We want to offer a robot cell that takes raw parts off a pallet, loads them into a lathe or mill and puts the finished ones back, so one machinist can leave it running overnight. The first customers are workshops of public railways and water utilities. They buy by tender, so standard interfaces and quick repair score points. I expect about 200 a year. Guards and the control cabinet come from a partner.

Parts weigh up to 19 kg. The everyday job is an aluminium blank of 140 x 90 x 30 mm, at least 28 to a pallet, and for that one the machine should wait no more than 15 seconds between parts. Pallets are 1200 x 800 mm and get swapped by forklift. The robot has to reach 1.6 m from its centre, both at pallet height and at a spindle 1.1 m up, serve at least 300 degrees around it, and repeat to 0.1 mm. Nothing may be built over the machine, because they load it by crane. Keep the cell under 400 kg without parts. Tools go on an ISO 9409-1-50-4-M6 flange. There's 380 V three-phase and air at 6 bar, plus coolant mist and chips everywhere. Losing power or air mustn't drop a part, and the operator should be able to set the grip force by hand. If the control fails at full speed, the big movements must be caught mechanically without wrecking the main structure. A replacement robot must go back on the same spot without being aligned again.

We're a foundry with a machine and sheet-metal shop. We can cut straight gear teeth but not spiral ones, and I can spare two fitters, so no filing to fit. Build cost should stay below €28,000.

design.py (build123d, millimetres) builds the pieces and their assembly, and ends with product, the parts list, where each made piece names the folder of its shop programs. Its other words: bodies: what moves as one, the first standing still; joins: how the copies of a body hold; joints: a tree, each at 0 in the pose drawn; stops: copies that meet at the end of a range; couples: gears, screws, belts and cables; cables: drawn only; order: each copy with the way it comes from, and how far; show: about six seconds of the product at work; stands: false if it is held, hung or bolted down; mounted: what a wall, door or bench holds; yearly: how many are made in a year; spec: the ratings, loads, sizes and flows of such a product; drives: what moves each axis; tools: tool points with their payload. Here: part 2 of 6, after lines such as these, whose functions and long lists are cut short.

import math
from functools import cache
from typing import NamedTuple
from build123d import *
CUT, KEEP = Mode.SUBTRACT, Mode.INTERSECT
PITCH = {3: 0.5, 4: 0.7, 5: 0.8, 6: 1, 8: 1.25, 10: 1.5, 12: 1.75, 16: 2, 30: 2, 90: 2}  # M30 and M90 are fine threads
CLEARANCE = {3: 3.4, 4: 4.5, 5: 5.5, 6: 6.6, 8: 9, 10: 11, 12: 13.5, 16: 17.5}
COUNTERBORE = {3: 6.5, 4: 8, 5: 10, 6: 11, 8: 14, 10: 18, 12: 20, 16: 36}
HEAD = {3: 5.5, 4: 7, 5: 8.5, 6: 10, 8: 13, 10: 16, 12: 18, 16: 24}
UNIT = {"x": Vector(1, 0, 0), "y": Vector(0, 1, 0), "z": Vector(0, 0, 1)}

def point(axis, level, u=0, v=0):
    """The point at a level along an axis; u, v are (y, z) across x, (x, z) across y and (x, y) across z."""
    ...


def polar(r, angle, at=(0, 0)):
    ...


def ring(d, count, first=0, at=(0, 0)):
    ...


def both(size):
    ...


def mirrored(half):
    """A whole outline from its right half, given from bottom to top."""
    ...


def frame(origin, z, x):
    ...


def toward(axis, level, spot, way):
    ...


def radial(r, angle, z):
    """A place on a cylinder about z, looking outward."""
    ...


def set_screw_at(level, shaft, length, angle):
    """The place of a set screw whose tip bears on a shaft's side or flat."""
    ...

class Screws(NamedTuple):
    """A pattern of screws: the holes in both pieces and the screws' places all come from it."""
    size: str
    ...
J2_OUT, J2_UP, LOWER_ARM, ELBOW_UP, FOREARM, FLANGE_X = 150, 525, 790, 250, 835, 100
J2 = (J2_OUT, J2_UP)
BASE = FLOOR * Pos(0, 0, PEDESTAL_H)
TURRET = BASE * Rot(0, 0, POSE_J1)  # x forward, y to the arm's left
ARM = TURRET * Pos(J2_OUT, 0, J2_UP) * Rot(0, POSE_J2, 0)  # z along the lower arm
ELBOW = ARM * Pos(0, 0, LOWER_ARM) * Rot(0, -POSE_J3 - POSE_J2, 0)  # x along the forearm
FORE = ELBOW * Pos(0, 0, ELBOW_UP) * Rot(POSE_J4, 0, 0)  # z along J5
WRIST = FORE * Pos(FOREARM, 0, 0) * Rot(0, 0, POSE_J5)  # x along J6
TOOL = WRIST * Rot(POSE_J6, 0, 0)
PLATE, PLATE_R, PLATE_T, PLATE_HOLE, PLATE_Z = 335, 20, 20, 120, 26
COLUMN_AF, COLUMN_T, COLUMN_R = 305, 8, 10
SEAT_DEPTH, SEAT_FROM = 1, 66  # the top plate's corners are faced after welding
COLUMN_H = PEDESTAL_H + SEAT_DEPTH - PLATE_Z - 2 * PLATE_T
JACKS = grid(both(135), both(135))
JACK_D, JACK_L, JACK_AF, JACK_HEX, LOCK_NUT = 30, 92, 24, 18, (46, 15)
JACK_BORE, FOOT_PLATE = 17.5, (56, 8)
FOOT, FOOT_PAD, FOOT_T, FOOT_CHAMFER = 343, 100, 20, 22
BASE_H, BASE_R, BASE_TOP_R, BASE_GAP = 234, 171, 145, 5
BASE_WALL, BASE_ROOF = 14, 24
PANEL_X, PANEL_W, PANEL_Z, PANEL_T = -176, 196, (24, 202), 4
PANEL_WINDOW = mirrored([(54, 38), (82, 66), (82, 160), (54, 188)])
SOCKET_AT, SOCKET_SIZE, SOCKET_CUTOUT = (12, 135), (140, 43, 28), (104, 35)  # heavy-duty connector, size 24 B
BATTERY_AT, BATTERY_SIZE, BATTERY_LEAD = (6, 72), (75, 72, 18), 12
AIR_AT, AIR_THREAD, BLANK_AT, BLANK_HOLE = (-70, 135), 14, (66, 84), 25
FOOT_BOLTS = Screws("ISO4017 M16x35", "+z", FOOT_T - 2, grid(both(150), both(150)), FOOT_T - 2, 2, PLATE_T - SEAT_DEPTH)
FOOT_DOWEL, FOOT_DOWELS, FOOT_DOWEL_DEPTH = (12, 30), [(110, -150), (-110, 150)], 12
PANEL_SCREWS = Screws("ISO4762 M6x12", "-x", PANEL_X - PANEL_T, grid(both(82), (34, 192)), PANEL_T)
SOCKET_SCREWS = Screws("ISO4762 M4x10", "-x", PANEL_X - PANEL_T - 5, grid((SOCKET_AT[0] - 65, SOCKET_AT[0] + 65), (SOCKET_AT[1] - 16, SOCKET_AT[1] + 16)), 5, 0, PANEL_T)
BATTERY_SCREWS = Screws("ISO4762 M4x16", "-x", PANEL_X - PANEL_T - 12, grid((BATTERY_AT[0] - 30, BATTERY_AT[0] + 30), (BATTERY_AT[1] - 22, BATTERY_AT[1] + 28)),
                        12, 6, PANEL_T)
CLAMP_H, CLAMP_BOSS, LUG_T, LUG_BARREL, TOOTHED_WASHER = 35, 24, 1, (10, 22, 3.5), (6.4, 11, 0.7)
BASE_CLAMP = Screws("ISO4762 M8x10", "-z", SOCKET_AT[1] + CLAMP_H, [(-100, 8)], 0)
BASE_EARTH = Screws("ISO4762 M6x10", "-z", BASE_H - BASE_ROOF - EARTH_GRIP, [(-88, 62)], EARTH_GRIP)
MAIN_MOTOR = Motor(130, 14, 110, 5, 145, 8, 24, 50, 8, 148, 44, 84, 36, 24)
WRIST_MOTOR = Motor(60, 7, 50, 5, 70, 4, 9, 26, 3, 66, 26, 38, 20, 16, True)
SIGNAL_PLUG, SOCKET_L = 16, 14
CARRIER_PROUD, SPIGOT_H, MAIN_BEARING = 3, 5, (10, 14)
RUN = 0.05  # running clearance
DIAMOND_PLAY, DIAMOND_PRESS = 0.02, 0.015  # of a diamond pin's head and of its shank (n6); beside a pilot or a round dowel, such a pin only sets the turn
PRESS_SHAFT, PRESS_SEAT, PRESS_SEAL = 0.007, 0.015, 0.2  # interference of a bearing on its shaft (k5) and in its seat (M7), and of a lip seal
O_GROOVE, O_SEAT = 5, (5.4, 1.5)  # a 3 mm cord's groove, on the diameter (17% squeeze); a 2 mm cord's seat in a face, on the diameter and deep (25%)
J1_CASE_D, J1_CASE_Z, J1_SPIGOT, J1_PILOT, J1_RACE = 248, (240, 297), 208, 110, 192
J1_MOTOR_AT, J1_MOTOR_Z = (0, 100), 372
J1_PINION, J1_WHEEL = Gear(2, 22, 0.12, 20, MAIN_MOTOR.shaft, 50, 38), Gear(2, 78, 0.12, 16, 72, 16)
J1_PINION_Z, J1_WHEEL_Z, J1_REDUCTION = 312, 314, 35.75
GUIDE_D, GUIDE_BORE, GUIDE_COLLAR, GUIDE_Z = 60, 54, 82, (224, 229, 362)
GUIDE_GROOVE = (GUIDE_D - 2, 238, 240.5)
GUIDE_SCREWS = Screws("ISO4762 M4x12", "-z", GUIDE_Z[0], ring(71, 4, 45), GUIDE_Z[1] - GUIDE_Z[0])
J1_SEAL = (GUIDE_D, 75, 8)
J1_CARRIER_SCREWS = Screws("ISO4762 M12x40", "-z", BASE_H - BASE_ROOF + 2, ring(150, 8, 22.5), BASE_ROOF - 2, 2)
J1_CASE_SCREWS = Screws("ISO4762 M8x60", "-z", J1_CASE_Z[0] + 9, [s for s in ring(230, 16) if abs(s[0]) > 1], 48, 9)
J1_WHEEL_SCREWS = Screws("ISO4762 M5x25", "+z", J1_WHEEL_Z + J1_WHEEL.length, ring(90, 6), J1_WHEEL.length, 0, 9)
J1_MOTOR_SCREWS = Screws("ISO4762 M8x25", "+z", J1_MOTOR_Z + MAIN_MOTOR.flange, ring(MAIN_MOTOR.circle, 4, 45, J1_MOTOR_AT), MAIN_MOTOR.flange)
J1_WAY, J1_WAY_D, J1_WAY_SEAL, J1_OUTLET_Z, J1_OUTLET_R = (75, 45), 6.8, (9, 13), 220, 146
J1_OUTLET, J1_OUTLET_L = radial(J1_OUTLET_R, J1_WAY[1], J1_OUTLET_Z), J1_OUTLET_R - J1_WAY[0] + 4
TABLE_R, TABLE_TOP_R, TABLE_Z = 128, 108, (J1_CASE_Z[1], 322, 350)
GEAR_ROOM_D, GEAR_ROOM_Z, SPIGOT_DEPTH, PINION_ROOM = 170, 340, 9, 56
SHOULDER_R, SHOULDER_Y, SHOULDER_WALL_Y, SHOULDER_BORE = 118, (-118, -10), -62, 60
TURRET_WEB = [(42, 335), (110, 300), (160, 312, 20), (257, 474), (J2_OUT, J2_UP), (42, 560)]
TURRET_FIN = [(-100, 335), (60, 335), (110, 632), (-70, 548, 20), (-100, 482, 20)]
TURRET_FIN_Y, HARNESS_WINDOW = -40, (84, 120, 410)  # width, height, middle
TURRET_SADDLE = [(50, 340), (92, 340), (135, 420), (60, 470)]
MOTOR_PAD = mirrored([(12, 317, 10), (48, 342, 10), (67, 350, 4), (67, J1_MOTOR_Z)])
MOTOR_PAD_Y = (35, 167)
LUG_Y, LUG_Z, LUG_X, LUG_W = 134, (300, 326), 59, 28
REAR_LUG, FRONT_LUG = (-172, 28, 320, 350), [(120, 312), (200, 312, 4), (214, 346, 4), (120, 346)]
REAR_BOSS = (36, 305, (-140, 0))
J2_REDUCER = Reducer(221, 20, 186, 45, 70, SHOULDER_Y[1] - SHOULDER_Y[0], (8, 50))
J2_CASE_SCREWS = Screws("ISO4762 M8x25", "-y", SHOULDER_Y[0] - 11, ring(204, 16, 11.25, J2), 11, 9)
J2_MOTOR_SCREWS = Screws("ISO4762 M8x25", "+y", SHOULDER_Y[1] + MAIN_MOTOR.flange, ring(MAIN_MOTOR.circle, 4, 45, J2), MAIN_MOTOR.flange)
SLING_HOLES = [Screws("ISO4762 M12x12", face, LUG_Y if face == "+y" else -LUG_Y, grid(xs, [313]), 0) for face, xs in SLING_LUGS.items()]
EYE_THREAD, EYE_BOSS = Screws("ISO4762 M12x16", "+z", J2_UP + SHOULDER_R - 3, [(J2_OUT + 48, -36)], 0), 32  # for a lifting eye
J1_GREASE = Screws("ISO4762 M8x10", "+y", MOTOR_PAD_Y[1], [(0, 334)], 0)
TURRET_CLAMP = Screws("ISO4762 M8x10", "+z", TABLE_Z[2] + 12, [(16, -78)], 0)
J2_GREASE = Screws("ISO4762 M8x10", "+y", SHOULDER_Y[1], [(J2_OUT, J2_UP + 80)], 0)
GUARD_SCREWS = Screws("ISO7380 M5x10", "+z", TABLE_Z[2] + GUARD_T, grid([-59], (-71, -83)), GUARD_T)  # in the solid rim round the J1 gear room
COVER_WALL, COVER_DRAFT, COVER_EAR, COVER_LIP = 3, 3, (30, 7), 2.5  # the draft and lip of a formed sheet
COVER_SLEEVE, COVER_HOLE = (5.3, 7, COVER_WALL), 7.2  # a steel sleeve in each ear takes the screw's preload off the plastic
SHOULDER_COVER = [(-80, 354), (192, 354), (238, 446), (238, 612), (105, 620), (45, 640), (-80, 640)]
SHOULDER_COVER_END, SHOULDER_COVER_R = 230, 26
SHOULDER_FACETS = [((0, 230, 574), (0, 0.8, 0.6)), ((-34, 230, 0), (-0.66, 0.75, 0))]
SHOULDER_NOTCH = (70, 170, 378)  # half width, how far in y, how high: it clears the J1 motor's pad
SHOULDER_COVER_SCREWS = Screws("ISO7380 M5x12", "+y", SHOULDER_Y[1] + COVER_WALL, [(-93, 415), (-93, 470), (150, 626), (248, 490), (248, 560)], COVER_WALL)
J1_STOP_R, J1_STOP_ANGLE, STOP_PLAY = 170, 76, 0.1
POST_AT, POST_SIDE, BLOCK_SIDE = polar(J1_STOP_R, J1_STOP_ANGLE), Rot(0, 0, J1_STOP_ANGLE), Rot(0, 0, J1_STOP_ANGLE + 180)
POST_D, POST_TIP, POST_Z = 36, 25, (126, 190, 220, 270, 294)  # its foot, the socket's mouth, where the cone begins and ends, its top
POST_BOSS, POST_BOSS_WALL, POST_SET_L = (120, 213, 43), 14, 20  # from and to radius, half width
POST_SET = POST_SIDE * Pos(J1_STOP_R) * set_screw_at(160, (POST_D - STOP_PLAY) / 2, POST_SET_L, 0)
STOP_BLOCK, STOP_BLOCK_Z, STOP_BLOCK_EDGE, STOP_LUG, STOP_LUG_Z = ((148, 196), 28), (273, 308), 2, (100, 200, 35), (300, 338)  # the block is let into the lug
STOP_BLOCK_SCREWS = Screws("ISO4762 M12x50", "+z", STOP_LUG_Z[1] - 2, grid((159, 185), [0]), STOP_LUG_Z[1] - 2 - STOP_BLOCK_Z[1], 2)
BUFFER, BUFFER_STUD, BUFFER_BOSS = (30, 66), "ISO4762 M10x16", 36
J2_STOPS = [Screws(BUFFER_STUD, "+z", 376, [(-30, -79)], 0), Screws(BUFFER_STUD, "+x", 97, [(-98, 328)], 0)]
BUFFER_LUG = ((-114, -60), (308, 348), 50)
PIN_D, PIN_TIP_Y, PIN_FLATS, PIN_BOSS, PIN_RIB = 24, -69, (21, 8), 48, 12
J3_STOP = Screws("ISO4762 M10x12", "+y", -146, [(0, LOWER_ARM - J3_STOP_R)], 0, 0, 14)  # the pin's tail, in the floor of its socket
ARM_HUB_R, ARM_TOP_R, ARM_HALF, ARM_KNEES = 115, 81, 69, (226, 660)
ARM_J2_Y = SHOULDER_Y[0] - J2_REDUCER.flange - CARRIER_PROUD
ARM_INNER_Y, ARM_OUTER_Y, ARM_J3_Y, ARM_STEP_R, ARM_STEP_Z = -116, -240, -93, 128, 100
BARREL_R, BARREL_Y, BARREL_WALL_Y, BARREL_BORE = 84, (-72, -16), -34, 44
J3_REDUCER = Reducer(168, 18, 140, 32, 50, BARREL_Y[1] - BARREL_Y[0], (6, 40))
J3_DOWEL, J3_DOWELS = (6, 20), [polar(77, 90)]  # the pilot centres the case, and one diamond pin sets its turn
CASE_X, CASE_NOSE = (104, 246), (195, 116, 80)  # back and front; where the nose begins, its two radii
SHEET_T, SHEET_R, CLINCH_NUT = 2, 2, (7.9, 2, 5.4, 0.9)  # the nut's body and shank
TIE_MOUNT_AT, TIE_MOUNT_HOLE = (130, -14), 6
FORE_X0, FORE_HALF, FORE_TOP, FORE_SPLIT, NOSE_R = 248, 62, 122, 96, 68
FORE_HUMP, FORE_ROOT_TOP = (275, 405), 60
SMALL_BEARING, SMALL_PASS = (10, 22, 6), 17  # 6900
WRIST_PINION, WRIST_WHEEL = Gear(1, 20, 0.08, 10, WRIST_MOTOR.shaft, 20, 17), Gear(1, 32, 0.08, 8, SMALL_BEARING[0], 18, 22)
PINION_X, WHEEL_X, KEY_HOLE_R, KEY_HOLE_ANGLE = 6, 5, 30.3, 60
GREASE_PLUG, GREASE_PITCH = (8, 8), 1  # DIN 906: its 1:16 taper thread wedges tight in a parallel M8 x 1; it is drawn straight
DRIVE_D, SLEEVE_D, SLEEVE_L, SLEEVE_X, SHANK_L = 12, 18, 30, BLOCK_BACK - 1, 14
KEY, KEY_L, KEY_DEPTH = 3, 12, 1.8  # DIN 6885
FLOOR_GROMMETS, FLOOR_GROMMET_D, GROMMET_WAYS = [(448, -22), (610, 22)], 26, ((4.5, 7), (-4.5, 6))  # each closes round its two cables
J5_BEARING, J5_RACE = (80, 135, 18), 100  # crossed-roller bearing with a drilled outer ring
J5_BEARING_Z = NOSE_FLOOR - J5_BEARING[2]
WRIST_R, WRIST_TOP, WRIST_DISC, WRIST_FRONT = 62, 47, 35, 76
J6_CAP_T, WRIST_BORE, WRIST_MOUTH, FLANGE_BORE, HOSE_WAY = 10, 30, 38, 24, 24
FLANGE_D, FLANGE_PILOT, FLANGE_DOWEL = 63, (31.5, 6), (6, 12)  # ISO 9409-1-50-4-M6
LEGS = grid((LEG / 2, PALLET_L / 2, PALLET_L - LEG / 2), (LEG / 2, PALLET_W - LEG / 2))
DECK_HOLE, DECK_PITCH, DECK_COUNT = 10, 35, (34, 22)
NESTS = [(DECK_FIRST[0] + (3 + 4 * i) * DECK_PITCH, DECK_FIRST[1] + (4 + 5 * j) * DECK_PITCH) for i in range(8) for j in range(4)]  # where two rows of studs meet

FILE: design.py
NEST_STUDS = [(-i * DECK_PITCH, -j * DECK_PITCH) for i, j in ((0, 1), (0, 3), (2, 0))]
STUDS = [(x + u, y + v) for x, y in NESTS for u, v in NEST_STUDS]
LOCATOR, LOCATOR_T, LOCATOR_HOLES = (195, 80, 86), 4, ((82, 38, 12), (60, 10, 8))
NEST_T, NEST_RIM, STUD_PLAY, NEST_PLAY = 3, 18, 0.2, 1.5  # a thin plate round the blanks closes the nests' open sides
# The frame's anchors stand inside the hollow legs. Two clamp cones that centre the pallet; turned round, it can't sink over them
ANCHOR_D, ANCHOR_CLEAR, FRAME_ANCHOR, FRAME_NUT, FRAME_WASHER = 11, 28, (10, 46), (16, 8.4), (10.5, 20, 2)
PALLET_PIN, PIN_PLAY, PALLET_PINS = (36, 8, 22, 24), 0.4, [LEGS[4], LEGS[0]]  # across and how high, straight and at the cone's top

# ---------------------------------------------------------------- zero marks: two scribed pins at each joint face each other at its zero
MARK_D, MARK_L, MARK_DEPTH, J5_MARK = 5, 8, 7, 100
MARKS = {
    "Base": (BASE, [Pos(0, 130, BASE_H - 1)]), "J1 reducer case": (TURRET, [radial(J1_CASE_D / 2, 90, J1_CASE_Z[0] + 8)]),
    "J2 reducer case": (TURRET, [toward("x", J2_OUT + J2_REDUCER.outer / 2, (SHOULDER_Y[0] - 11, J2_UP), 1)]),
    "Lower arm": (ARM, [toward("x", ARM_HUB_R, (ARM_J2_Y - 9, 0), 1), toward("x", -68, (ARM_J3_Y - 9, LOWER_ARM), -1)]),
    "J3 reducer case": (ELBOW, [toward("x", -J3_REDUCER.outer / 2, (BARREL_Y[0] - 9, 0), -1)]),
    "Elbow housing": (ELBOW, [toward("x", CASE_X[1], (-68, ELBOW_UP), 1)]), "Forearm": (FORE, [Pos(FORE_X0 + 9, 0, FORE_ROOT_TOP)]),
    "J5 bearing outer": (FORE * Pos(FOREARM, 0, J5_BEARING_Z), [radial(J5_BEARING[1] / 2, J5_MARK, 12)]),
    "Wrist housing": (WRIST, [radial(WRIST_R, J5_MARK, WRIST_DISC + 6)]), "J6 cap": (WRIST, [toward("x", WRIST_FRONT + J6_CAP_T, (0, -44), 1)]),
    "Tool flange": (TOOL, [toward("z", -FLANGE_D / 2, (FLANGE_X - 7, 0), -1)]),
}


# ================================================================ sketches and features
def plane(axis, level):
    return {"x": Plane.YZ.offset(level), "y": Plane.XZ.offset(-level), "z": Plane.XY.offset(level)}[axis]


def outline(points, r=0):
    """A polygon; a point's third number, or else r, rounds its corner."""
    with BuildSketch() as s:
        with BuildLine():
            Polyline(*[p[:2] for p in points], close=True)
        make_face()
        for p in points:
            if radius := (p[2] if len(p) > 2 else r):
                fillet(s.vertices().sort_by_distance((*p[:2], 0))[0], radius)
    return s.sketch


def rect(us, vs, r=0):
    return outline([(us[0], vs[0]), (us[1], vs[0]), (us[1], vs[1]), (us[0], vs[1])], r)


def pad(w, h, at=(0, 0), r=0):
    return rect((at[0] - w / 2, at[0] + w / 2), (at[1] - h / 2, at[1] + h / 2), r)


def discs(d, spots=((0, 0),)):
    with BuildSketch() as s:
        with Locations(*spots):
            Circle(d / 2)
    return s.sketch


def slots(w, h, spots):
    with BuildSketch() as s:
        with Locations(*spots):
            SlotOverall(max(w, h), min(w, h), rotation=90 * (h > w))
    return s.sketch


def hexagon(af):
    return outline(ring(af / math.cos(math.pi / 6), 6))


def beside(points, by, closed=False):
    """A line of points moved to its left."""
    pts, out = [Vector(*p[:2]) for p in points], []
    for k, p in enumerate(pts):
        ways = [(b - a).normalized() for a, b, there in ((pts[k - 1], p, closed or k), (p, pts[(k + 1) % len(pts)], closed or k < len(pts) - 1)) if there]
        a, b = (Vector(-w.Y, w.X) for w in (ways[0], ways[-1]))
        q = p + (a + b) * (by / (1 + a.dot(b)))
        out.append((q.X, q.Y))
    return out


def strip(line, t, r):
    """The section of a sheet of thickness t, bent along a middle line with the inside radius r."""
    left = [(Vector(*b) - Vector(*a)).cross(Vector(*c) - Vector(*b)).Z > 0 for a, b, c in zip(line, line[1:], line[2:])]
    sides = [[(*p, radius) for p, radius in zip(beside(line, way * t / 2), [0, *(r if turn == (way > 0) else r + t for turn in left), 0])] for way in (-1, 1)]
    return outline(sides[0] + sides[1][::-1])


def prism(axis, sketch, start, end, mode=Mode.ADD, taper=0):
    """Extrudes a sketch along an axis."""
    way = UNIT[axis] * math.copysign(1, end - start)
    faces = [f if f.normal_at().dot(way) > 0 else -f for f in (plane(axis, start) * sketch).faces()]
    return extrude(Sketch(faces), abs(end - start), dir=way, taper=taper, mode=mode)


def rod(axis, d, start, end, at=(0, 0), mode=Mode.ADD):
    return prism(axis, discs(d, [at]), start, end, mode)


def rounded(axis, sketch, start, end, r, taper=0, ends=(1,)):
    """A prism whose edges are rounded at its far end (1), its near end (0) or both."""
    with BuildPart() as p:
        prism(axis, sketch, start, end, taper=taper)
        fillet([e for e in p.edges() if any(all(abs((e @ t).dot(UNIT[axis]) - (start, end)[k]) < 1e-3 for t in (0, 0.5, 1)) for k in ends)], r)
    return p.part


def turned(profile, at=Location(), mode=Mode.ADD):
    """Revolves a profile of (diameter, level) about the z of a place."""
    section = at * (Plane.XZ * outline([(p[0] / 2, *p[1:]) for p in profile]))
    return revolve(section, Axis.Z.located(at), mode=mode)


def sleeve(bore, d, start, end, c=0):
    """The profile of a ring, with its outer edges chamfered."""
    return [(bore, start), *([(d - 2 * c, start), (d, start + c), (d, end - c), (d - 2 * c, end)] if c else [(d, start), (d, end)]), (bore, end)]


def sink(places, d, top, bottom):
    with Locations(*[at * Pos(0, 0, (top + bottom) / 2) for at in places]):
        Cylinder(d / 2, top - bottom, mode=CUT)


def drilled(at, d, depth):
    turned([(0, 0), (d, 0), (d, -depth), (0, -depth - 0.3 * d)], at, CUT)


def clearance(screws, link=Location()):
    sink(screws.places(link), CLEARANCE[screws.d], 0, -screws.grip)
    if screws.sunk:
        sink(screws.places(link), COUNTERBORE[screws.d], screws.sunk + 1, 0)


def tapped(screws, link=Location()):
    sink(screws.places(link), screws.d, -screws.grip, -screws.grip - screws.thread)


def mark_holes(piece, link=Location()):
    sink([link * at for at in MARKS[piece][1]], MARK_D, 1, -MARK_DEPTH)


def lead_in(axis, d, level, way, at=(0, 0), c=0.5):
    """Chamfers the mouth of a bore that opens toward way."""
    turned([(0, 0), (d + 2 * c, 0), (d, -c), (0, -c)], Location(Plane(point(axis, level, *at), z_dir=UNIT[axis] * way)), CUT)


def teeth(module, count, backlash):
    """A 20 degree involute wheel with a tooth on +x."""
    pitch, angle = module * count / 2, math.radians(20)
    base, root, tip = pitch * math.cos(angle), pitch - 1.25 * module, pitch + module
    involute = lambda a: math.tan(a) - a
    half = lambda r: math.degrees((math.pi * module / 2 - backlash) / (2 * pitch) + involute(angle) - involute(math.acos(min(base / r, 1))))
    radii = [max(base, root) + (tip - max(base, root)) * k / 4 for k in range(5)]
    edges = []
    for k in range(count):
        at, step = k * 360 / count, 360 / count
        for way in (-1, 1):
            edges.append(Edge.make_spline([Vector(*polar(r, at + way * half(r))) for r in radii]))
            if base > root:
                edges.append(Edge.make_line(polar(root, at + way * half(base)), polar(base, at + way * half(base))))
        edges.append(Edge.make_three_point_arc(*(polar(tip, at + way * half(tip)) for way in (-1, 0, 1))))
        edges.append(Edge.make_three_point_arc(*(polar(root, at + a) for a in (half(root), step / 2, step - half(root)))))
    return Sketch([Face(Wire(edges))])


def key_top(m):
    return m.shaft / 2 + 0.4 * m.key


def keyed_bore(m, start, end):
    """The seat of a motor's keyed shaft, DIN 6885."""
    rod("z", m.shaft, start, end, mode=CUT)
    prism("z", rect((0, key_top(m) + 0.2), both(m.key / 2)), start, end, CUT)


J1_SET = set_screw_at(J1_PINION.length - 12, MAIN_MOTOR.shaft / 2, 6, 90)
PINION_SET = set_screw_at(WRIST_PINION.length - 5, WRIST_MOTOR.shaft / 2, 4, 90)
WHEEL_SET = set_screw_at(WRIST_WHEEL.length - 5, SMALL_BEARING[0] / 2, 6, 90 + KEY_HOLE_ANGLE + 180 / WRIST_WHEEL.teeth)
SLEEVE_SETS = [set_screw_at(SLEEVE_X + z, SMALL_BEARING[0] / 2, 4, -90) for z in (-SHANK_L / 2, SHANK_L / 2 - SLEEVE_L)]
SHAFT_END = WRIST_MOTOR._replace(shaft=SMALL_BEARING[0], key=KEY)  # the wrist shafts are keyed like a motor's
TOOTH_END = frame((0, 0, 0), (0, 0, -1), (1, 0, 0))  # a gear stands on its teeth; on the shaft they point away from the motor


def threaded_cross_hole(at, d, length):
    sink([at], d, 3, -length - 1.5)


def keyways(levels):
    prism("x", slots(KEY, KEY_L, [(0, z) for z in levels]), SHAFT_END.shaft / 2 - KEY_DEPTH, SHAFT_END.shaft, CUT)


def groove(d, start, end, outer):
    """A groove's points in a profile, from start to end."""
    return [(outer, start), (d, start), (d, end), (outer, end)]


# ================================================================ pedestal
def plate_outline():
    return pad(PLATE, PLATE, r=PLATE_R)


def make_floor_plate():
    with BuildPart() as p:
        prism("z", plate_outline(), 0, PLATE_T)
        rod("z", PLATE_HOLE, 0, PLATE_T, mode=CUT)
        prism("z", discs(JACK_D, JACKS), 0, PLATE_T, CUT)
    return p.part


def foot_seats():
    return [Rot(0, 0, 90 * k) * rect(*[(SEAT_FROM, PLATE / 2 + 14)] * 2, 11) for k in range(4)]


def make_top_plate():
    with BuildPart() as p:
        prism("z", plate_outline() - discs(PLATE_HOLE), SEAT_DEPTH - PLATE_T, SEAT_DEPTH)
        for seat in foot_seats():
            prism("z", seat, 0, SEAT_DEPTH, CUT)
        prism("z", discs(FOOT_DOWEL[0], FOOT_DOWELS), 0, -FOOT_DOWEL_DEPTH, CUT)
        tapped(FOOT_BOLTS)
    return p.part


def make_column_half():
    a = (COLUMN_AF - COLUMN_T) / 2
    b = a * math.tan(math.pi / 8)
    with BuildPart() as p:
        prism("z", strip(mirrored([(a, 0), (a, b), (b, a)]), COLUMN_T, COLUMN_R), 0, COLUMN_H)
    return p.part


JACK_PROFILE = [(JACK_BORE, 0), (JACK_D - 3, 0), (JACK_D, 1.5), (JACK_D, JACK_L - 2), (JACK_D - 4, JACK_L), (JACK_BORE, JACK_L)]


def make_levelling_screw():
    with BuildPart() as p:
        turned(JACK_PROFILE)
        with BuildSketch(Plane.XY.offset(JACK_L)):
            Circle(JACK_D)
            add(hexagon(JACK_AF), mode=CUT)
        extrude(amount=-JACK_HEX, mode=CUT)
    return p.part


def make_foot_pad():
    with BuildPart() as p:
        prism("z", discs(FOOT_PLATE[0]) - discs(JACK_BORE), 0, FOOT_PLATE[1])
    return p.part


def make_anchor(size):
    with BuildPart() as p:
        d, high = size
        turned([(0, 0), (d, 0), (d, high - 1), (d - 2, high), (0, high)])
    return p.part


# ================================================================ hard stops
POST_PROFILE = [(0, POST_Z[0]), (POST_D - 2, POST_Z[0]), (POST_D - STOP_PLAY, POST_Z[0] + 1), (POST_D - STOP_PLAY, POST_Z[2]), (POST_TIP, POST_Z[3]),
                (POST_TIP, POST_Z[4] - 2), (POST_TIP - 4, POST_Z[4]), (0, POST_Z[4])]


def make_stop_post():
    with BuildPart() as p:
        turned(POST_PROFILE)
    return p.part


def stop_lug():
    """Its end is parallel to the J2 seat: the casting stands on it while the J2 motor's face is milled."""
    (root, end, half), a = STOP_LUG, math.radians(J1_STOP_ANGLE)
    tips = [((end - side * math.cos(a)) / math.sin(a), side, 5) for side in both(half)]
    return BLOCK_SIDE * outline([(root, -half), *tips, (root, half)])


def stop_block_slot():
    """In the turret's lug; it is open at the outer end."""
    (near, far), t = STOP_BLOCK
    return BLOCK_SIDE * rect((near - 7, far + 28), both(t / 2 + RUN), 6.5)


def make_stop_block():
    with BuildPart() as p:
        prism("z", rect(STOP_BLOCK[0], both(STOP_BLOCK[1] / 2)), *STOP_BLOCK_Z)
        chamfer(p.edges().group_by(Axis.Z)[0].filter_by(Axis.X), STOP_BLOCK_EDGE)
        tapped(STOP_BLOCK_SCREWS)
    return p.part


def pin_profile():
    """z = 0 on the socket's floor."""
    d, tail, pin, tip = J3_STOP.d, -J3_STOP.length, PIN_D - STOP_PLAY, PIN_TIP_Y - J3_STOP.level
    return [(0, tail), (d - 2, tail), (d, tail + 1), (d, -3), (d - 2, -3), (d - 2, 0), (pin - 2, 0), (pin, 1), (pin, tip - 1), (pin - 2, tip), (0, tip)]


def make_stop_pin():
    (af, high), tip = PIN_FLATS, PIN_TIP_Y - J3_STOP.level
    with BuildPart() as p:
        turned(pin_profile())
        for way in both(1):
            prism("z", rect(both(PIN_D), sorted((way * af / 2, way * PIN_D))), tip - high, tip, CUT)
    return p.part


def make_stop_buffer():
    """A corrugated tube between a foot with a stud and a striking cap."""
    (d, length), stud = BUFFER, J2_STOPS[0]
    folds = [fold for z in range(10, length - 10, 8) for fold in ((d, z), (d - 5, z + 3), (d, z + 6))]
    with BuildPart() as p:
        turned([(0, -stud.length), (stud.d, -stud.length), (stud.d, 0), (d, 0), *folds, (d, length - 1), (d - 2, length), (0, length)])
        rod("z", d - 9, 8, length - 8, mode=CUT)
    return p.part


# ================================================================ base
def post_boss(inset=0):
    """It holds the stop post, and is hollow below the socket."""
    near, far, half = POST_BOSS
    return POST_SIDE * rect((near, far - inset), both(half - inset), 30 - inset)


def base_skin(stock=0):
    """The base's outside; stock lies on the faces that are machined."""
    half, inner = FOOT / 2, FOOT / 2 - FOOT_PAD
    foot = [(inner, inner), (half, inner, 6), (half, half - FOOT_CHAMFER, 6), (half - FOOT_CHAMFER, half, 6), (inner, half, 6)]
    with BuildPart() as p:
        turned([(0, BASE_GAP), (2 * BASE_R, BASE_GAP), (2 * BASE_TOP_R, BASE_H - 1, 10), (J1_RACE + 10, BASE_H - 1), (J1_RACE + 10 - stock / 5, BASE_H + stock),
                (0, BASE_H + stock)])
        for k in range(4):
            prism("z", Rot(0, 0, 90 * k) * outline(foot), BASE_GAP, FOOT_T, taper=2)
            prism("z", Rot(0, 0, 90 * k) * outline(foot), BASE_GAP, -stock, taper=2)
        add(rounded("z", rect((PANEL_X - 8, -40), both(PANEL_W / 2 + 7), 8), BASE_GAP, PANEL_Z[1] + 2, 4, taper=1.5))
        prism("y", rect((PANEL_X - 20, PANEL_X), (-10, BASE_H)), *both(FOOT), CUT)
        prism("z", post_boss(), BASE_GAP, POST_Z[1], taper=1.5)
    return p.part


def base_room(stock=0, prints=0):
    """The core; its prints stand out below and behind."""
    roof = BASE_H - BASE_ROOF
    with BuildPart() as p:
        mouth = 2 * (BASE_R - BASE_WALL)
        turned([(0, -1 - prints), (mouth - (prints + 1 + BASE_GAP) / 5, -1 - prints), (mouth, BASE_GAP), (2 * (BASE_TOP_R - BASE_WALL + 3), roof, 12), (0, roof)])
        rod("z", J1_PILOT - 2 * stock, roof, BASE_H + stock)
        prism("x", outline(PANEL_WINDOW, 12), PANEL_X - prints, -90)
        for end in (POST_Z[0] - POST_BOSS_WALL, -1 - prints):
            prism("z", post_boss(POST_BOSS_WALL), BASE_GAP, end, taper=1.5)
        prism("z", discs(CLAMP_BOSS, BASE_CLAMP.spots), BASE_CLAMP.level, roof, CUT, -2)
    return p.part


def make_base():
    with BuildPart() as p:
        add(base_skin())
        add(base_room(), mode=CUT)
        lead_in("z", J1_PILOT, BASE_H, 1)
        clearance(FOOT_BOLTS)
        clearance(J1_CARRIER_SCREWS)
        prism("z", discs(FOOT_DOWEL[0], FOOT_DOWELS), 0, FOOT_T, CUT)
        for screws in (PANEL_SCREWS, BASE_CLAMP, BASE_EARTH):
            tapped(screws)
        rod("z", POST_D, *POST_Z[:2], POST_AT, CUT)
        lead_in("z", POST_D, POST_Z[1], 1, POST_AT, 1)
        threaded_cross_hole(POST_SET, 8, POST_SET_L)
        rod("z", J1_WAY_D, J1_OUTLET_Z, BASE_H, polar(*J1_WAY), CUT)
        rod("z", J1_WAY_SEAL[1], BASE_H - O_SEAT[1], BASE_H, polar(*J1_WAY), CUT)
        drilled(J1_OUTLET, J1_WAY_D, J1_OUTLET_L)
        threaded_cross_hole(J1_OUTLET, *GREASE_PLUG)
        mark_holes("Base")
    return p.part


def make_connector_panel():
    faces = (PANEL_X - PANEL_T, PANEL_X)
    with BuildPart() as p:
        prism("x", rect(both(PANEL_W / 2), PANEL_Z, 4), *faces)
        prism("x", pad(*SOCKET_CUTOUT, SOCKET_AT, 2), *faces, CUT)
        for d, at in ((BATTERY_LEAD, BATTERY_AT), (AIR_THREAD + 0.5, AIR_AT), (BLANK_HOLE, BLANK_AT)):
            rod("x", d, *faces, at, CUT)
        clearance(PANEL_SCREWS)
        tapped(SOCKET_SCREWS)
        tapped(BATTERY_SCREWS)
    return p.part


def make_base_connector():
    face = PANEL_X - PANEL_T
    w, h, depth = SOCKET_SIZE
    with BuildPart() as p:
        prism("x", pad(w, h, SOCKET_AT, 4), face, face - 5)
        prism("x", pad(w - 26, h, SOCKET_AT, 5), face - 5, face - depth)
        prism("x", pad(w - 33, h - 7, SOCKET_AT, 3), face - 10, face - depth, CUT)
        prism("x", pad(SOCKET_CUTOUT[0] - 2, SOCKET_CUTOUT[1] - 2, SOCKET_AT, 2), face, face + 18)  # contact inserts
        prism("z", discs(7, [(face - 17, SOCKET_AT[0] + y) for y in both(35)]), SOCKET_AT[1] + h / 2 - 1, SOCKET_AT[1] + h / 2 + 5)  # latch pins
        prism("z", discs(7, [(face - 17, SOCKET_AT[0] + y) for y in both(35)]), SOCKET_AT[1] - h / 2 + 1, SOCKET_AT[1] - h / 2 - 5)
        clearance(SOCKET_SCREWS)
    return p.part


def make_battery_box():
    face = PANEL_X - PANEL_T
    with BuildPart() as p:
        add(rounded("x", pad(*BATTERY_SIZE[:2], BATTERY_AT, 6), face, face - BATTERY_SIZE[2], 2))
        rod("x", BATTERY_LEAD - 1, face, face + 8, BATTERY_AT)
        clearance(BATTERY_SCREWS)
    return p.part


def make_air_inlet():
    with BuildPart() as p:
        turned([(6, -16), (AIR_THREAD, -16), (AIR_THREAD, 16), (8, 16), (8, 0), (6, 0)])
        prism("z", hexagon(17) - discs(10), 0, 6)
    return p.part


def make_panel_nut(d, af, high):
    with BuildPart() as p:
        prism("z", hexagon(af) - discs(d), 0, high)
    return p.part


def make_blanking_plug():
    with BuildPart() as p:
        turned([(0, 3), (30, 3), (34, 0), (BLANK_HOLE - 0.2, 0), (BLANK_HOLE - 0.2, -PANEL_T), (BLANK_HOLE + 1, -PANEL_T), (BLANK_HOLE - 2, -8), (BLANK_HOLE - 4, -8),
                (BLANK_HOLE - 4, 0), (0, 0)])
    return p.part


GUIDE_PROFILE = [(GUIDE_BORE + 2, GUIDE_Z[0]), (GUIDE_COLLAR, GUIDE_Z[0]), (GUIDE_COLLAR, GUIDE_Z[1]), (GUIDE_D, GUIDE_Z[1]), *groove(*GUIDE_GROOVE, GUIDE_D),
                 (GUIDE_D, GUIDE_Z[2] - 2), (GUIDE_D - 1.5, GUIDE_Z[2]), (GUIDE_BORE + 2, GUIDE_Z[2]), (GUIDE_BORE, GUIDE_Z[2] - 1), (GUIDE_BORE, GUIDE_Z[0] + 1)]


def make_guide_tube():
    with BuildPart() as p:
        turned(GUIDE_PROFILE)
        clearance(GUIDE_SCREWS)
    return p.part


# ================================================================ bought drive parts
def socket_at(m, power):
    """The mouth of a motor's power or signal socket; it looks toward the flange."""
    d = m.plug if power else SIGNAL_PLUG
    level = -m.stator_l - (m.brake_l - SOCKET_L) / 2 if power or m.slim else -m.stator_l - m.brake_l - (m.encoder_l - SOCKET_L) / 2
    return Pos(m.side / 2 + d / 2 + 1, (m.plug / 2 + 1) * (1 if power else -1), level)


def motor_socket(m, power, body_d):
    d, at = m.plug if power else SIGNAL_PLUG, socket_at(m, power).position
    prism("z", rect((0.3 * body_d, at.X + d / 2), (at.Y - d / 2, at.Y + d / 2), 2), at.Z, at.Z - SOCKET_L)
    rod("z", d - 4, at.Z, at.Z - 8, (at.X, at.Y), CUT)


def make_stator(m):
    drum = 0.5 * m.side
    with BuildPart() as p:
        prism("z", pad(m.side, m.side, r=0.08 * m.side), 0, -m.flange)
        with BuildSketch(Plane.XY.offset(-m.flange)):
            Rectangle(m.side, m.side)
            Rectangle(*[m.circle - HEAD[m.screw] - 3] * 2, rotation=45, mode=KEEP)
        extrude(amount=m.flange - m.stator_l)
        turned(sleeve(0, m.pilot, 0, m.pilot_h, 0.5))
        rod("z", m.shaft + 6 + 2 * RUN, -m.stator_l, m.pilot_h, mode=CUT)
        rod("z", drum + 1, -m.stator_l + 6, -m.flange - 6, mode=CUT)
        prism("z", discs(CLEARANCE[m.screw], ring(m.circle, 4, 45)), 0, -m.flange, CUT)
        if not m.slim:
            turned(sleeve(m.pilot, m.pilot + O_SEAT[0], -O_SEAT[1], 0), mode=CUT)  # O-ring groove
    return p.part


def make_rotor(m):
    drum, tail, shoulder = 0.5 * m.side, -m.stator_l - m.brake_l - m.encoder_l / 2, m.pilot_h + 1 if m.slim else 10
    with BuildPart() as p:
        turned([(0, m.shaft_l), (m.shaft - 1, m.shaft_l), (m.shaft, m.shaft_l - 0.5), (m.shaft, shoulder), (m.shaft + 6, shoulder), (m.shaft + 6, -m.flange - 6 - RUN),
                (drum, -m.flange - 6 - RUN), (drum, -m.stator_l + 6 + RUN), (m.shaft + 6, -m.stator_l + 6 + RUN), (m.shaft + 6, -m.stator_l), (m.shaft, -m.stator_l),
                (m.shaft, tail), (0, tail)])
        prism("x", slots(m.key, m.shaft_l - shoulder - 4, [(0, (m.shaft_l + shoulder) / 2)]), 0, key_top(m))
    return p.part


def make_brake(m):
    d = min(0.88 * m.side, m.circle - HEAD[m.screw] - 3)
    with BuildPart() as p:
        turned(sleeve(m.shaft + 8, d, -m.stator_l - m.brake_l, -m.stator_l, 1))
        motor_socket(m, True, d)
        if m.slim:
            motor_socket(m, False, d)
    return p.part


def make_encoder(m):
    top = -m.stator_l - m.brake_l
    with BuildPart() as p:
        turned([(m.shaft + 1, top), (m.encoder, top), (m.encoder, top - m.encoder_l, 4), (0, top - m.encoder_l), (0, top - m.encoder_l / 2 - 1),
                (m.shaft + 1, top - m.encoder_l / 2 - 1)])
        if not m.slim:
            motor_socket(m, False, m.encoder)
    return p.part


def plug_length(d):
    return d + 4


def make_plug(d):
    with BuildPart() as p:
        turned([(0, -7), (d - 4, -7), (d - 4, 0), (d - 1, 0), (d - 1, 9), (d - 4, 10), (d - 5, plug_length(d)), (0, plug_length(d))])
    return p.part


def make_ring(bore, d, width, c=0.3):
    with BuildPart() as p:
        turned(sleeve(bore, d, 0, width, c))
    return p.part


def race(size):
    return size[0] + 0.32 * (size[1] - size[0])


def make_inner_ring(size):
    return make_ring(size[0], race(size), size[2], 0)


def make_outer_ring(size):
    return make_ring(race(size) + 2 * RUN, size[1], size[2])

def raceway(t):
    """A cup's bore at its front and at its back."""
    return t.outer - 0.16 * (t.outer - t.bore), t.outer - 0.42 * (t.outer - t.bore)


def make_cone(t):
    """With its rollers; it stands on its back."""
    (wide, narrow), front, section = raceway(t), t.width - t.cup, t.outer - t.bore
    rib, nose = t.bore + 0.45 * section, t.bore + 0.3 * section
    with BuildPart() as p:
        turned([(t.bore, 0), (rib, 0), (rib, 0.4 * front), (wide - 2 * RUN, front), (wide + (narrow - wide) * (t.cone - 1 - front) / t.cup - 2 * RUN, t.cone - 1),
                (nose, t.cone - 1), (nose, t.cone), (t.bore, t.cone)])
    return p.part


def make_cup(t):
    (wide, narrow), front = raceway(t), t.width - t.cup
    with BuildPart() as p:
        turned([(wide, front), *sleeve(0, t.outer, front, t.width, 0.3)[1:-1], (narrow, t.width)])
    return p.part


def back_to_back(t, at, gap):
    """The places of a pair whose cups stand gap apart; the first cone's back is at the place."""
    return [at, at * Pos(0, 0, 2 * t.width + gap) * Rot(180, 0, 0)]


def make_lip_seal(size):
    bore, d, w = size[0], size[1] + PRESS_SEAL, size[2]
    with BuildPart() as p:
        turned([(bore + 1, 0), (d - 0.6, 0), (d, 0.3), (d, w), (d - 3, w), (d - 3, 2), (bore + 4, 2), (bore + 4, w - 2), (bore, w - 2), (bore, w - 4), (bore + 1, w - 5)])
    return p.part


def make_o_ring(bore, cord):
    with BuildPart() as p:
        Torus((bore + cord) / 2, cord / 2)
    return p.part


def make_grommet(hole, t):
    with BuildPart() as p:
        turned([(hole - 6, 3), (hole + 5, 3), (hole + 8, 0), (hole, 0), (hole, -t), (hole + 4, -t), (hole + 1, -t - 2), (hole - 6, -t - 2)])
    return p.part


def make_sealing_grommet(hole, t):
    with BuildPart() as p:
        add(make_grommet(hole, t))
        rod("z", hole - 5, -t - 2, 3)
        for y, d in GROMMET_WAYS:
            rod("z", d, -t - 2, 3, (0, y), CUT)
    return p.part


def make_tie_mount():
    with BuildPart() as p:
        turned([(0, 0), (TIE_MOUNT_HOLE - 0.2, 0), (TIE_MOUNT_HOLE - 0.2, -SHEET_T), (TIE_MOUNT_HOLE + 0.8, -SHEET_T), (TIE_MOUNT_HOLE - 2, -6), (0, -6)])
        add(rounded("z", pad(14, 14, r=2), 0, 7, 1))
        prism("x", pad(6, 2, (0, 3)), *both(7), CUT)
    return p.part


def make_zero_mark():
    with BuildPart() as p:
        turned(sleeve(0, MARK_D, -MARK_DEPTH, MARK_L - MARK_DEPTH, 0.3))
        prism("z", pad(MARK_D, 0.4), MARK_L - MARK_DEPTH - 0.3, MARK_L, CUT)
    return p.part


def make_diamond_pin(d, length):
    """Its lower half is pressed in. Its head is a slip fit on two lands that look along y, so that the hole over it may lie off along x."""
    head = discs(d - DIAMOND_PLAY) & outline([(0.35 * d, 0), (0, 0.75 * d), (-0.35 * d, 0), (0, -0.75 * d)])
    with BuildPart() as p:
        add(make_ring(0, d + DIAMOND_PRESS, length, d / 10))
        prism("z", discs(2 * d) - head, length / 2, length, CUT)
    return p.part


def make_spring_pin(d, length):
    """ISO 8752, as it sits in its hole."""
    with BuildPart() as p:
        turned(sleeve(0.6 * d, d, 0, length, d / 10))
        prism("z", rect((0, d), both(d / 10)), 0, length, CUT)
    return p.part


def make_screw(size):
    s = Screws(size, "+z", 0, [], 0)
    kind, d, tip = size.split()[0], s.d, min(0.12 * s.d, 0.6)
    shank = [(0, -s.length), (d - 2 * tip, -s.length), (d, tip - s.length), (d, 0)]
    with BuildPart() as p:
        if kind == "ISO4026":
            turned([*shank, (0, 0)])
            prism("z", hexagon(d / 2), 0, -d / 2, CUT)
        elif kind == "ISO4017":
            turned([*shank, (0, 0)])
            prism("z", hexagon(1.5 * d), 0, 0.625 * d)
        elif kind == "ISO4762":
            turned([*shank, (HEAD[d], 0), (HEAD[d], 0.9 * d), (HEAD[d] - 0.2 * d, d), (0, d)])
            prism("z", hexagon(0.8 * d), d, 0.45 * d, CUT)
        else:
            h = 0.55 * d if kind == "ISO7380" else 0.8 * d
            turned([*shank, (1.9 * d, 0), (1.9 * d, 0.15 * h), (1.65 * d, 0.55 * h), (0.9 * d, h), (0, h)])
            prism("z", hexagon(0.6 * d), h, 0.3 * h, CUT)
    return p.part


def make_bearing_nut(size):
    """A slotted nut; its narrow face bears on an inner ring."""
    bore, face, d, high = size
    with BuildPart() as p:
        turned([(bore, 0), (face, 0), (d, 0.3 * (d - face)), (d, high), (bore, high)])
        with PolarLocations(d / 2, 4):
            Box(3.6, 0.14 * d, 2 * high, mode=CUT)
    return p.part


def make_key():
    with BuildPart() as p:
        prism("x", slots(KEY, KEY_L, [(0, 0)]), 0, KEY)
    return p.part


def make_clinch_nut():
    body, high, shank, deep = CLINCH_NUT
    with BuildPart() as p:
        turned([(4, -deep), (shank, -deep), (shank, 0), (body, 0), (body, high), (4, high)])
    return p.part


def make_clamp(size, stud=BASE_CLAMP.length):
    bore, d, width = size
    with BuildPart() as p:
        rod("z", BASE_CLAMP.d, -stud, 0)
        prism("z", hexagon(13), 0, CLAMP_H - bore / 2 - 1)
        prism("y", discs(d, [(0, CLAMP_H)]) - discs(bore, [(0, CLAMP_H)]), *both(width / 2))
    return p.part


def make_earth_lug():
    start, end, z = LUG_BARREL
    with BuildPart() as p:
        prism("z", (discs(12) + rect((0, start + 2), both(3))) - discs(6.4), 0, LUG_T)
        rod("x", 6.5, start, end, (0, z))
    return p.part


def make_nut(d, size):
    af, high = size
    with BuildPart() as p:
        prism("z", hexagon(af), 0, high)
        turned(sleeve(d, 1.16 * af, 0, high, 0.08 * af), mode=KEEP)
    return p.part


def bearing_levels(start, end):
    """Where the two main bearings of a reducer stand between the case's faces."""
    return start + 2, end - 8 - MAIN_BEARING[1]


def case_bore(bore, start, end):
    a, b = bearing_levels(start, end)
    rib = bore - MAIN_BEARING[0]
    return [(bore, end), (bore, b), (rib, b), (rib, a + MAIN_BEARING[1]), (bore, a + MAIN_BEARING[1]), (bore, start)]


def carrier_side(bore, start, end):
    a, b = bearing_levels(start, end)
    waist, top = bore - 2 * MAIN_BEARING[0] - 2 * RUN, b + MAIN_BEARING[1] + RUN
    return [(bore - 1, a - RUN), (waist, a - RUN), (waist, top), (bore - 1, top)]


def make_main_bearing(bore):
    return make_ring(bore - 2 * MAIN_BEARING[0], bore, MAIN_BEARING[1])


def reducer_bore(r):
    return r.pilot - 14


def make_reducer_case(r, screws, at, name, dowels=()):
    with BuildPart() as p:
        turned([(r.pilot - 1, -r.pilot_l), (r.pilot, 0.5 - r.pilot_l), *groove(r.pilot - O_GROOVE, -12, -8, r.pilot), (r.pilot, 0), (r.outer, 0), (r.outer, r.flange),
                *case_bore(reducer_bore(r), -r.pilot_l, r.flange)])
        clearance(screws, at.inverse())
        if dowels:
            sink([at.inverse() * toward("y", BARREL_Y[0], s, -1) for s in dowels], J3_DOWEL[0], r.flange, 0)
        mark_holes(name, at.inverse())
    return p.part


def input_profile(r, m, gap=0):
    socket, stem, sun, end = m.shaft + 14 + 2 * gap, m.shaft - 2 + 2 * gap, m.shaft + 4 + 2 * gap, m.shaft_l - r.reach + 4 + gap
    return [(0, 10 - r.reach), (socket, 10 - r.reach), (socket, end), (stem, end), (stem, r.flange - 16 - gap), (sun, r.flange - 16 - gap), (sun, r.flange - 4 + gap),
            (0, r.flange - 4 + gap)]


def make_reducer_carrier(r, m, screws, at):
    bore, face = reducer_bore(r), r.flange + CARRIER_PROUD
    with BuildPart() as p:
        turned([(0, -r.pilot_l - 3), (bore - 1, -r.pilot_l - 3), *carrier_side(bore, -r.pilot_l, r.flange), (bore - 1, face), (r.spigot, face),
                (r.spigot, face + SPIGOT_H - 0.5), (r.spigot - 1, face + SPIGOT_H), (0, face + SPIGOT_H)])
        turned(input_profile(r, m, 0.5), mode=CUT)
        prism("z", discs(r.ways[0], ring(r.ways[1], 3)), -r.pilot_l - 3, face + SPIGOT_H, CUT)
        tapped(screws, at.inverse())
    return p.part


def make_reducer_input(r, m):
    with BuildPart() as p:
        turned(input_profile(r, m))
        keyed_bore(m, -r.reach, m.shaft_l - r.reach + 1)
    return p.part


def j1_sleeve_profile(gap=0):
    bore, top = GUIDE_D + 4 - 2 * gap, J1_WHEEL_Z
    side = [(76, 262 - gap), (76, 270 - gap), (84, 270 - gap), (84, 282 + gap), (76, 282 + gap), (76, top - 9), (104, top - 9), (104, top), (J1_WHEEL.bore, top),
            (J1_WHEEL.bore, top + 6)]
    return [(bore, 262 - gap), *((d + 2 * gap, z) for d, z in side), (bore, top + 6)]


def make_j1_case():
    low, high = J1_CASE_Z
    with BuildPart() as p:
        turned([(J1_CASE_D - 2, low), (J1_CASE_D, low + 1), (J1_CASE_D, high), (J1_SPIGOT, high), *groove(J1_SPIGOT - O_GROOVE, high + 1.5, high + 5.5, J1_SPIGOT),
                (J1_SPIGOT, high + 7), (J1_RACE, high + 7), *case_bore(J1_RACE, low, high)[1:]])
        clearance(J1_CASE_SCREWS)
        mark_holes("J1 reducer case")
    return p.part


def make_j1_carrier():
    top, seat = J1_CASE_Z[1] + 3, GUIDE_D + 0.15
    with BuildPart() as p:
        turned([(seat, GUIDE_Z[1] + 1), (seat + 1.5, GUIDE_Z[1]), (J1_PILOT - 1, GUIDE_Z[1]), (J1_PILOT, GUIDE_Z[1] + 0.5), (J1_PILOT, BASE_H), (J1_RACE - 1, BASE_H),
                *carrier_side(J1_RACE, *J1_CASE_Z), (J1_RACE - 1, top), (GUIDE_D + 4, top), (GUIDE_D + 4, GUIDE_Z[1] + 20), (seat, GUIDE_Z[1] + 20)])
        turned(j1_sleeve_profile(RUN), mode=CUT)
        rod("z", J1_WAY_D, BASE_H, top, polar(*J1_WAY), CUT)
        tapped(J1_CARRIER_SCREWS)
        tapped(GUIDE_SCREWS)
    return p.part


def make_j1_sleeve():
    with BuildPart() as p:
        turned(j1_sleeve_profile())
        tapped(J1_WHEEL_SCREWS)
    return p.part


# ================================================================ spur gears
def gear_blank(g):
    """The turned blank, standing on its toothed end."""
    tip = g.module * (g.teeth + 2)
    hub = [(g.hub, g.width), (g.hub, g.length - 0.5), (g.hub - 1, g.length)] if g.hub else []
    return [(g.bore + 1, 0), (tip, 0), (tip, g.width), *hub, (g.bore + 1, g.length), (g.bore, g.length - 0.5), (g.bore, 0.5)]


def gear(g):
    prism("z", teeth(g.module, g.teeth, g.backlash), 0, g.width)
    if g.hub:
        turned([(0, g.width), (g.hub, g.width), (g.hub, g.length - 0.5), (g.hub - 1, g.length), (0, g.length)])
    rod("z", g.bore, 0, g.length, mode=CUT)
    lead_in("z", g.bore, 0, -1)
    lead_in("z", g.bore, g.length, 1)


def make_j1_wheel():
    with BuildPart() as p:
        gear(J1_WHEEL)
        clearance(J1_WHEEL_SCREWS, Pos(0, 0, -J1_WHEEL_Z))
    return p.part


def make_j1_pinion():
    with BuildPart() as p:
        gear(J1_PINION)
        keyed_bore(MAIN_MOTOR, 0, J1_PINION.length)
        threaded_cross_hole(J1_SET, 6, 6)
    return p.part


def make_wrist_pinion():
    with BuildPart() as p:
        gear(WRIST_PINION)
        keyed_bore(WRIST_MOTOR, 0, WRIST_PINION.length)
        threaded_cross_hole(PINION_SET, 3, 4)
    return p.part


def make_wrist_wheel():
    with BuildPart() as p:
        gear(WRIST_WHEEL)
        keyed_bore(SHAFT_END, 0, WRIST_WHEEL.length)
        threaded_cross_hole(WHEEL_SET, 4, 6)
    return p.part


# ================================================================ turret and covers
def turret_casting(stock=0):
    low, edge, top = TABLE_Z
    seat, face = SHOULDER_Y
    with BuildPart() as p:
        turned([(0, low - stock), (2 * TABLE_R, low - stock), (2 * TABLE_R, edge, 6), (2 * TABLE_TOP_R, top, 6), (0, top)])
        add(rounded("y", discs(2 * SHOULDER_R, [J2]), face - 1, seat + 3, 4))
        rod("y", J2_REDUCER.outer + 4, seat - stock, seat + 4, J2)
        add(rounded("y", outline(TURRET_WEB), face - 1, SHOULDER_WALL_Y, 6))
        add(rounded("y", outline(TURRET_FIN), face, TURRET_FIN_Y, 5))
        rod("y", 2 * SHOULDER_R - 4, face - 2, face + stock, J2)
        add(rounded("y", outline(TURRET_SADDLE, 5), SHOULDER_WALL_Y + 10, seat + 22, 4))
        prism("y", pad(*HARNESS_WINDOW[:2], (0, HARNESS_WINDOW[2]), 20), face + stock, SHOULDER_WALL_Y, CUT)
        add(rounded("z", discs(EYE_BOSS, EYE_THREAD.spots), EYE_THREAD.level - 30, EYE_THREAD.level, 3))
        rod("z", J1_SEAL[1] + 18, top - 1, top + 4)
        prism("z", discs(CLAMP_BOSS, TURRET_CLAMP.spots), TURRET_CLAMP.level, top - 1, taper=-2)
        prism("y", outline([(x, z + stock * (z == J1_MOTOR_Z), *r) for x, z, *r in MOTOR_PAD]), *MOTOR_PAD_Y)
        rod("z", PINION_ROOM + 16, LUG_Z[0], top, J1_MOTOR_AT)
        for holes in SLING_HOLES:
            for x, _ in holes.spots:
                prism("y", rect((x - LUG_W / 2, x + LUG_W / 2), LUG_Z, 5), 0, holes.level)
        add(rounded("z", rect((REAR_LUG[0], -100), both(REAR_LUG[1]), 10), REAR_LUG[2], REAR_LUG[3] - 1, 3, ends=(0, 1)))
        add(rounded("y", outline(FRONT_LUG), SHOULDER_WALL_Y + 2, face - 6, 3, ends=(0, 1)))
        add(rounded("z", discs(REAR_BOSS[0], [REAR_BOSS[2]]), REAR_LUG[2] + 4, REAR_BOSS[1], 3))
        add(rounded("z", stop_lug(), *STOP_LUG_Z, 3))
        prism("z", discs(BUFFER_BOSS, J2_STOPS[0].spots), J2_STOPS[0].level, edge, taper=-2)
        prism("x", rect(*BUFFER_LUG[:2], 6), BUFFER_LUG[2], J2_STOPS[1].level)
        # the rooms of both reducers and of the J1 gears
        rod("z", J1_SPIGOT - 2 * stock, low - stock, low + SPIGOT_DEPTH - stock, mode=CUT)
        rod("z", GEAR_ROOM_D, low, GEAR_ROOM_Z, mode=CUT)
        rod("z", GUIDE_D + 6, low, top + 10, mode=CUT)
        rod("z", PINION_ROOM, low + SPIGOT_DEPTH, J1_MOTOR_Z + stock, J1_MOTOR_AT, CUT)
        rod("y", J2_REDUCER.pilot - 2 * stock, seat - stock, seat + J2_REDUCER.pilot_l + 1, J2, CUT)
        rod("y", J2_REDUCER.pilot - 10, seat, SHOULDER_WALL_Y, J2, CUT)
        rod("y", SHOULDER_BORE, seat, face + stock, J2, CUT)
    return p.part


def make_turret():
    seat, face = SHOULDER_Y
    with BuildPart() as p:
        add(turret_casting())
        rod("z", J1_SEAL[1], GEAR_ROOM_Z, GEAR_ROOM_Z + J1_SEAL[2], mode=CUT)
        rod("z", MAIN_MOTOR.pilot, J1_MOTOR_Z, J1_MOTOR_Z - MAIN_MOTOR.pilot_h - 1, J1_MOTOR_AT, CUT)
        rod("y", MAIN_MOTOR.pilot, face, face - MAIN_MOTOR.pilot_h - 1, J2, CUT)
        lead_in("z", J1_SPIGOT, TABLE_Z[0], -1)
        lead_in("z", MAIN_MOTOR.pilot, J1_MOTOR_Z, 1, J1_MOTOR_AT)
        lead_in("y", J2_REDUCER.pilot, seat, -1, J2)
        lead_in("y", MAIN_MOTOR.pilot, face, 1, J2)
        for screws in (J1_CASE_SCREWS, J1_MOTOR_SCREWS, J2_CASE_SCREWS, J2_MOTOR_SCREWS, SHOULDER_COVER_SCREWS, GUARD_SCREWS, J1_GREASE, J2_GREASE,
                       TURRET_CLAMP, EYE_THREAD, *J2_STOPS, *SLING_HOLES):
            tapped(screws)
        prism("z", stop_block_slot(), STOP_LUG_Z[0], STOP_BLOCK_Z[1], CUT)
        clearance(STOP_BLOCK_SCREWS, BLOCK_SIDE)
        sink(J1_GREASE.places(), J1_GREASE.d - PITCH[8], 0, -GREASE_WAYS[0])
        sink(J2_GREASE.places(), J2_GREASE.d - PITCH[8], 0, -GREASE_WAYS[1])
    return p.part


GREASE_WAYS = (MOTOR_PAD_Y[1] - J1_MOTOR_AT[1] - PINION_ROOM / 2 + 2, SHOULDER_Y[1] - SHOULDER_WALL_Y + 1)


def formed_body(points, rim, end, r, inset, facets=(), skirt=0):
    """The solid that a formed cover bounds, inset by its wall; skirt lengthens it below the rim."""
    slope = math.tan(math.radians(COVER_DRAFT))
    with BuildPart() as p:
        prism("y", outline(beside(points, inset - skirt * slope, closed=True)), rim - skirt, end - inset, taper=COVER_DRAFT)
        for at, normal in facets:
            split(bisect_by=Plane(at, z_dir=normal).offset(-inset), keep=Keep.BOTTOM)
        fillet([e for e in p.edges() if e.bounding_box().max.Y > rim + 1], r - inset)
    return p.part


def flange_outline(points, r, screws):
    """What is left of a cover's flange: a narrow lip and the ears."""
    middle, (wide, past) = Vector(*(sum(p[k] for p in points) / len(points) for k in (0, 1))), COVER_EAR
    with BuildSketch() as s:
        add(outline(beside(points, -COVER_LIP, closed=True), r + COVER_LIP))
        for spot in screws.spots:
            inward = middle - Vector(*spot)
            angle = 90 - math.copysign(90, inward.X) if abs(inward.X) > 0.7 * abs(inward.Y) else math.copysign(90, inward.Y)
            add(Pos(*spot) * Rot(0, 0, angle) * rect((-past, wide), both(wide / 2), past))
    return s.sketch


def formed_cover(points, rim, end, r, screws, facets=()):
    add(formed_body(points, rim, end, r, 0, facets))
    prism("y", flange_outline(points, r, screws), rim, rim + COVER_WALL)
    add(formed_body(points, rim, end, r, COVER_WALL, facets, 1), mode=CUT)
    sink(screws.places(), COVER_HOLE, 0, -COVER_WALL)


def make_shoulder_cover():
    half, depth, high = SHOULDER_NOTCH
    with BuildPart() as p:
        formed_cover(SHOULDER_COVER, SHOULDER_Y[1], SHOULDER_COVER_END, SHOULDER_COVER_R, SHOULDER_COVER_SCREWS, SHOULDER_FACETS)
        prism("z", rect(both(half), (SHOULDER_Y[1] - 20, depth), 5), TABLE_Z[1], high, CUT)
    return p.part
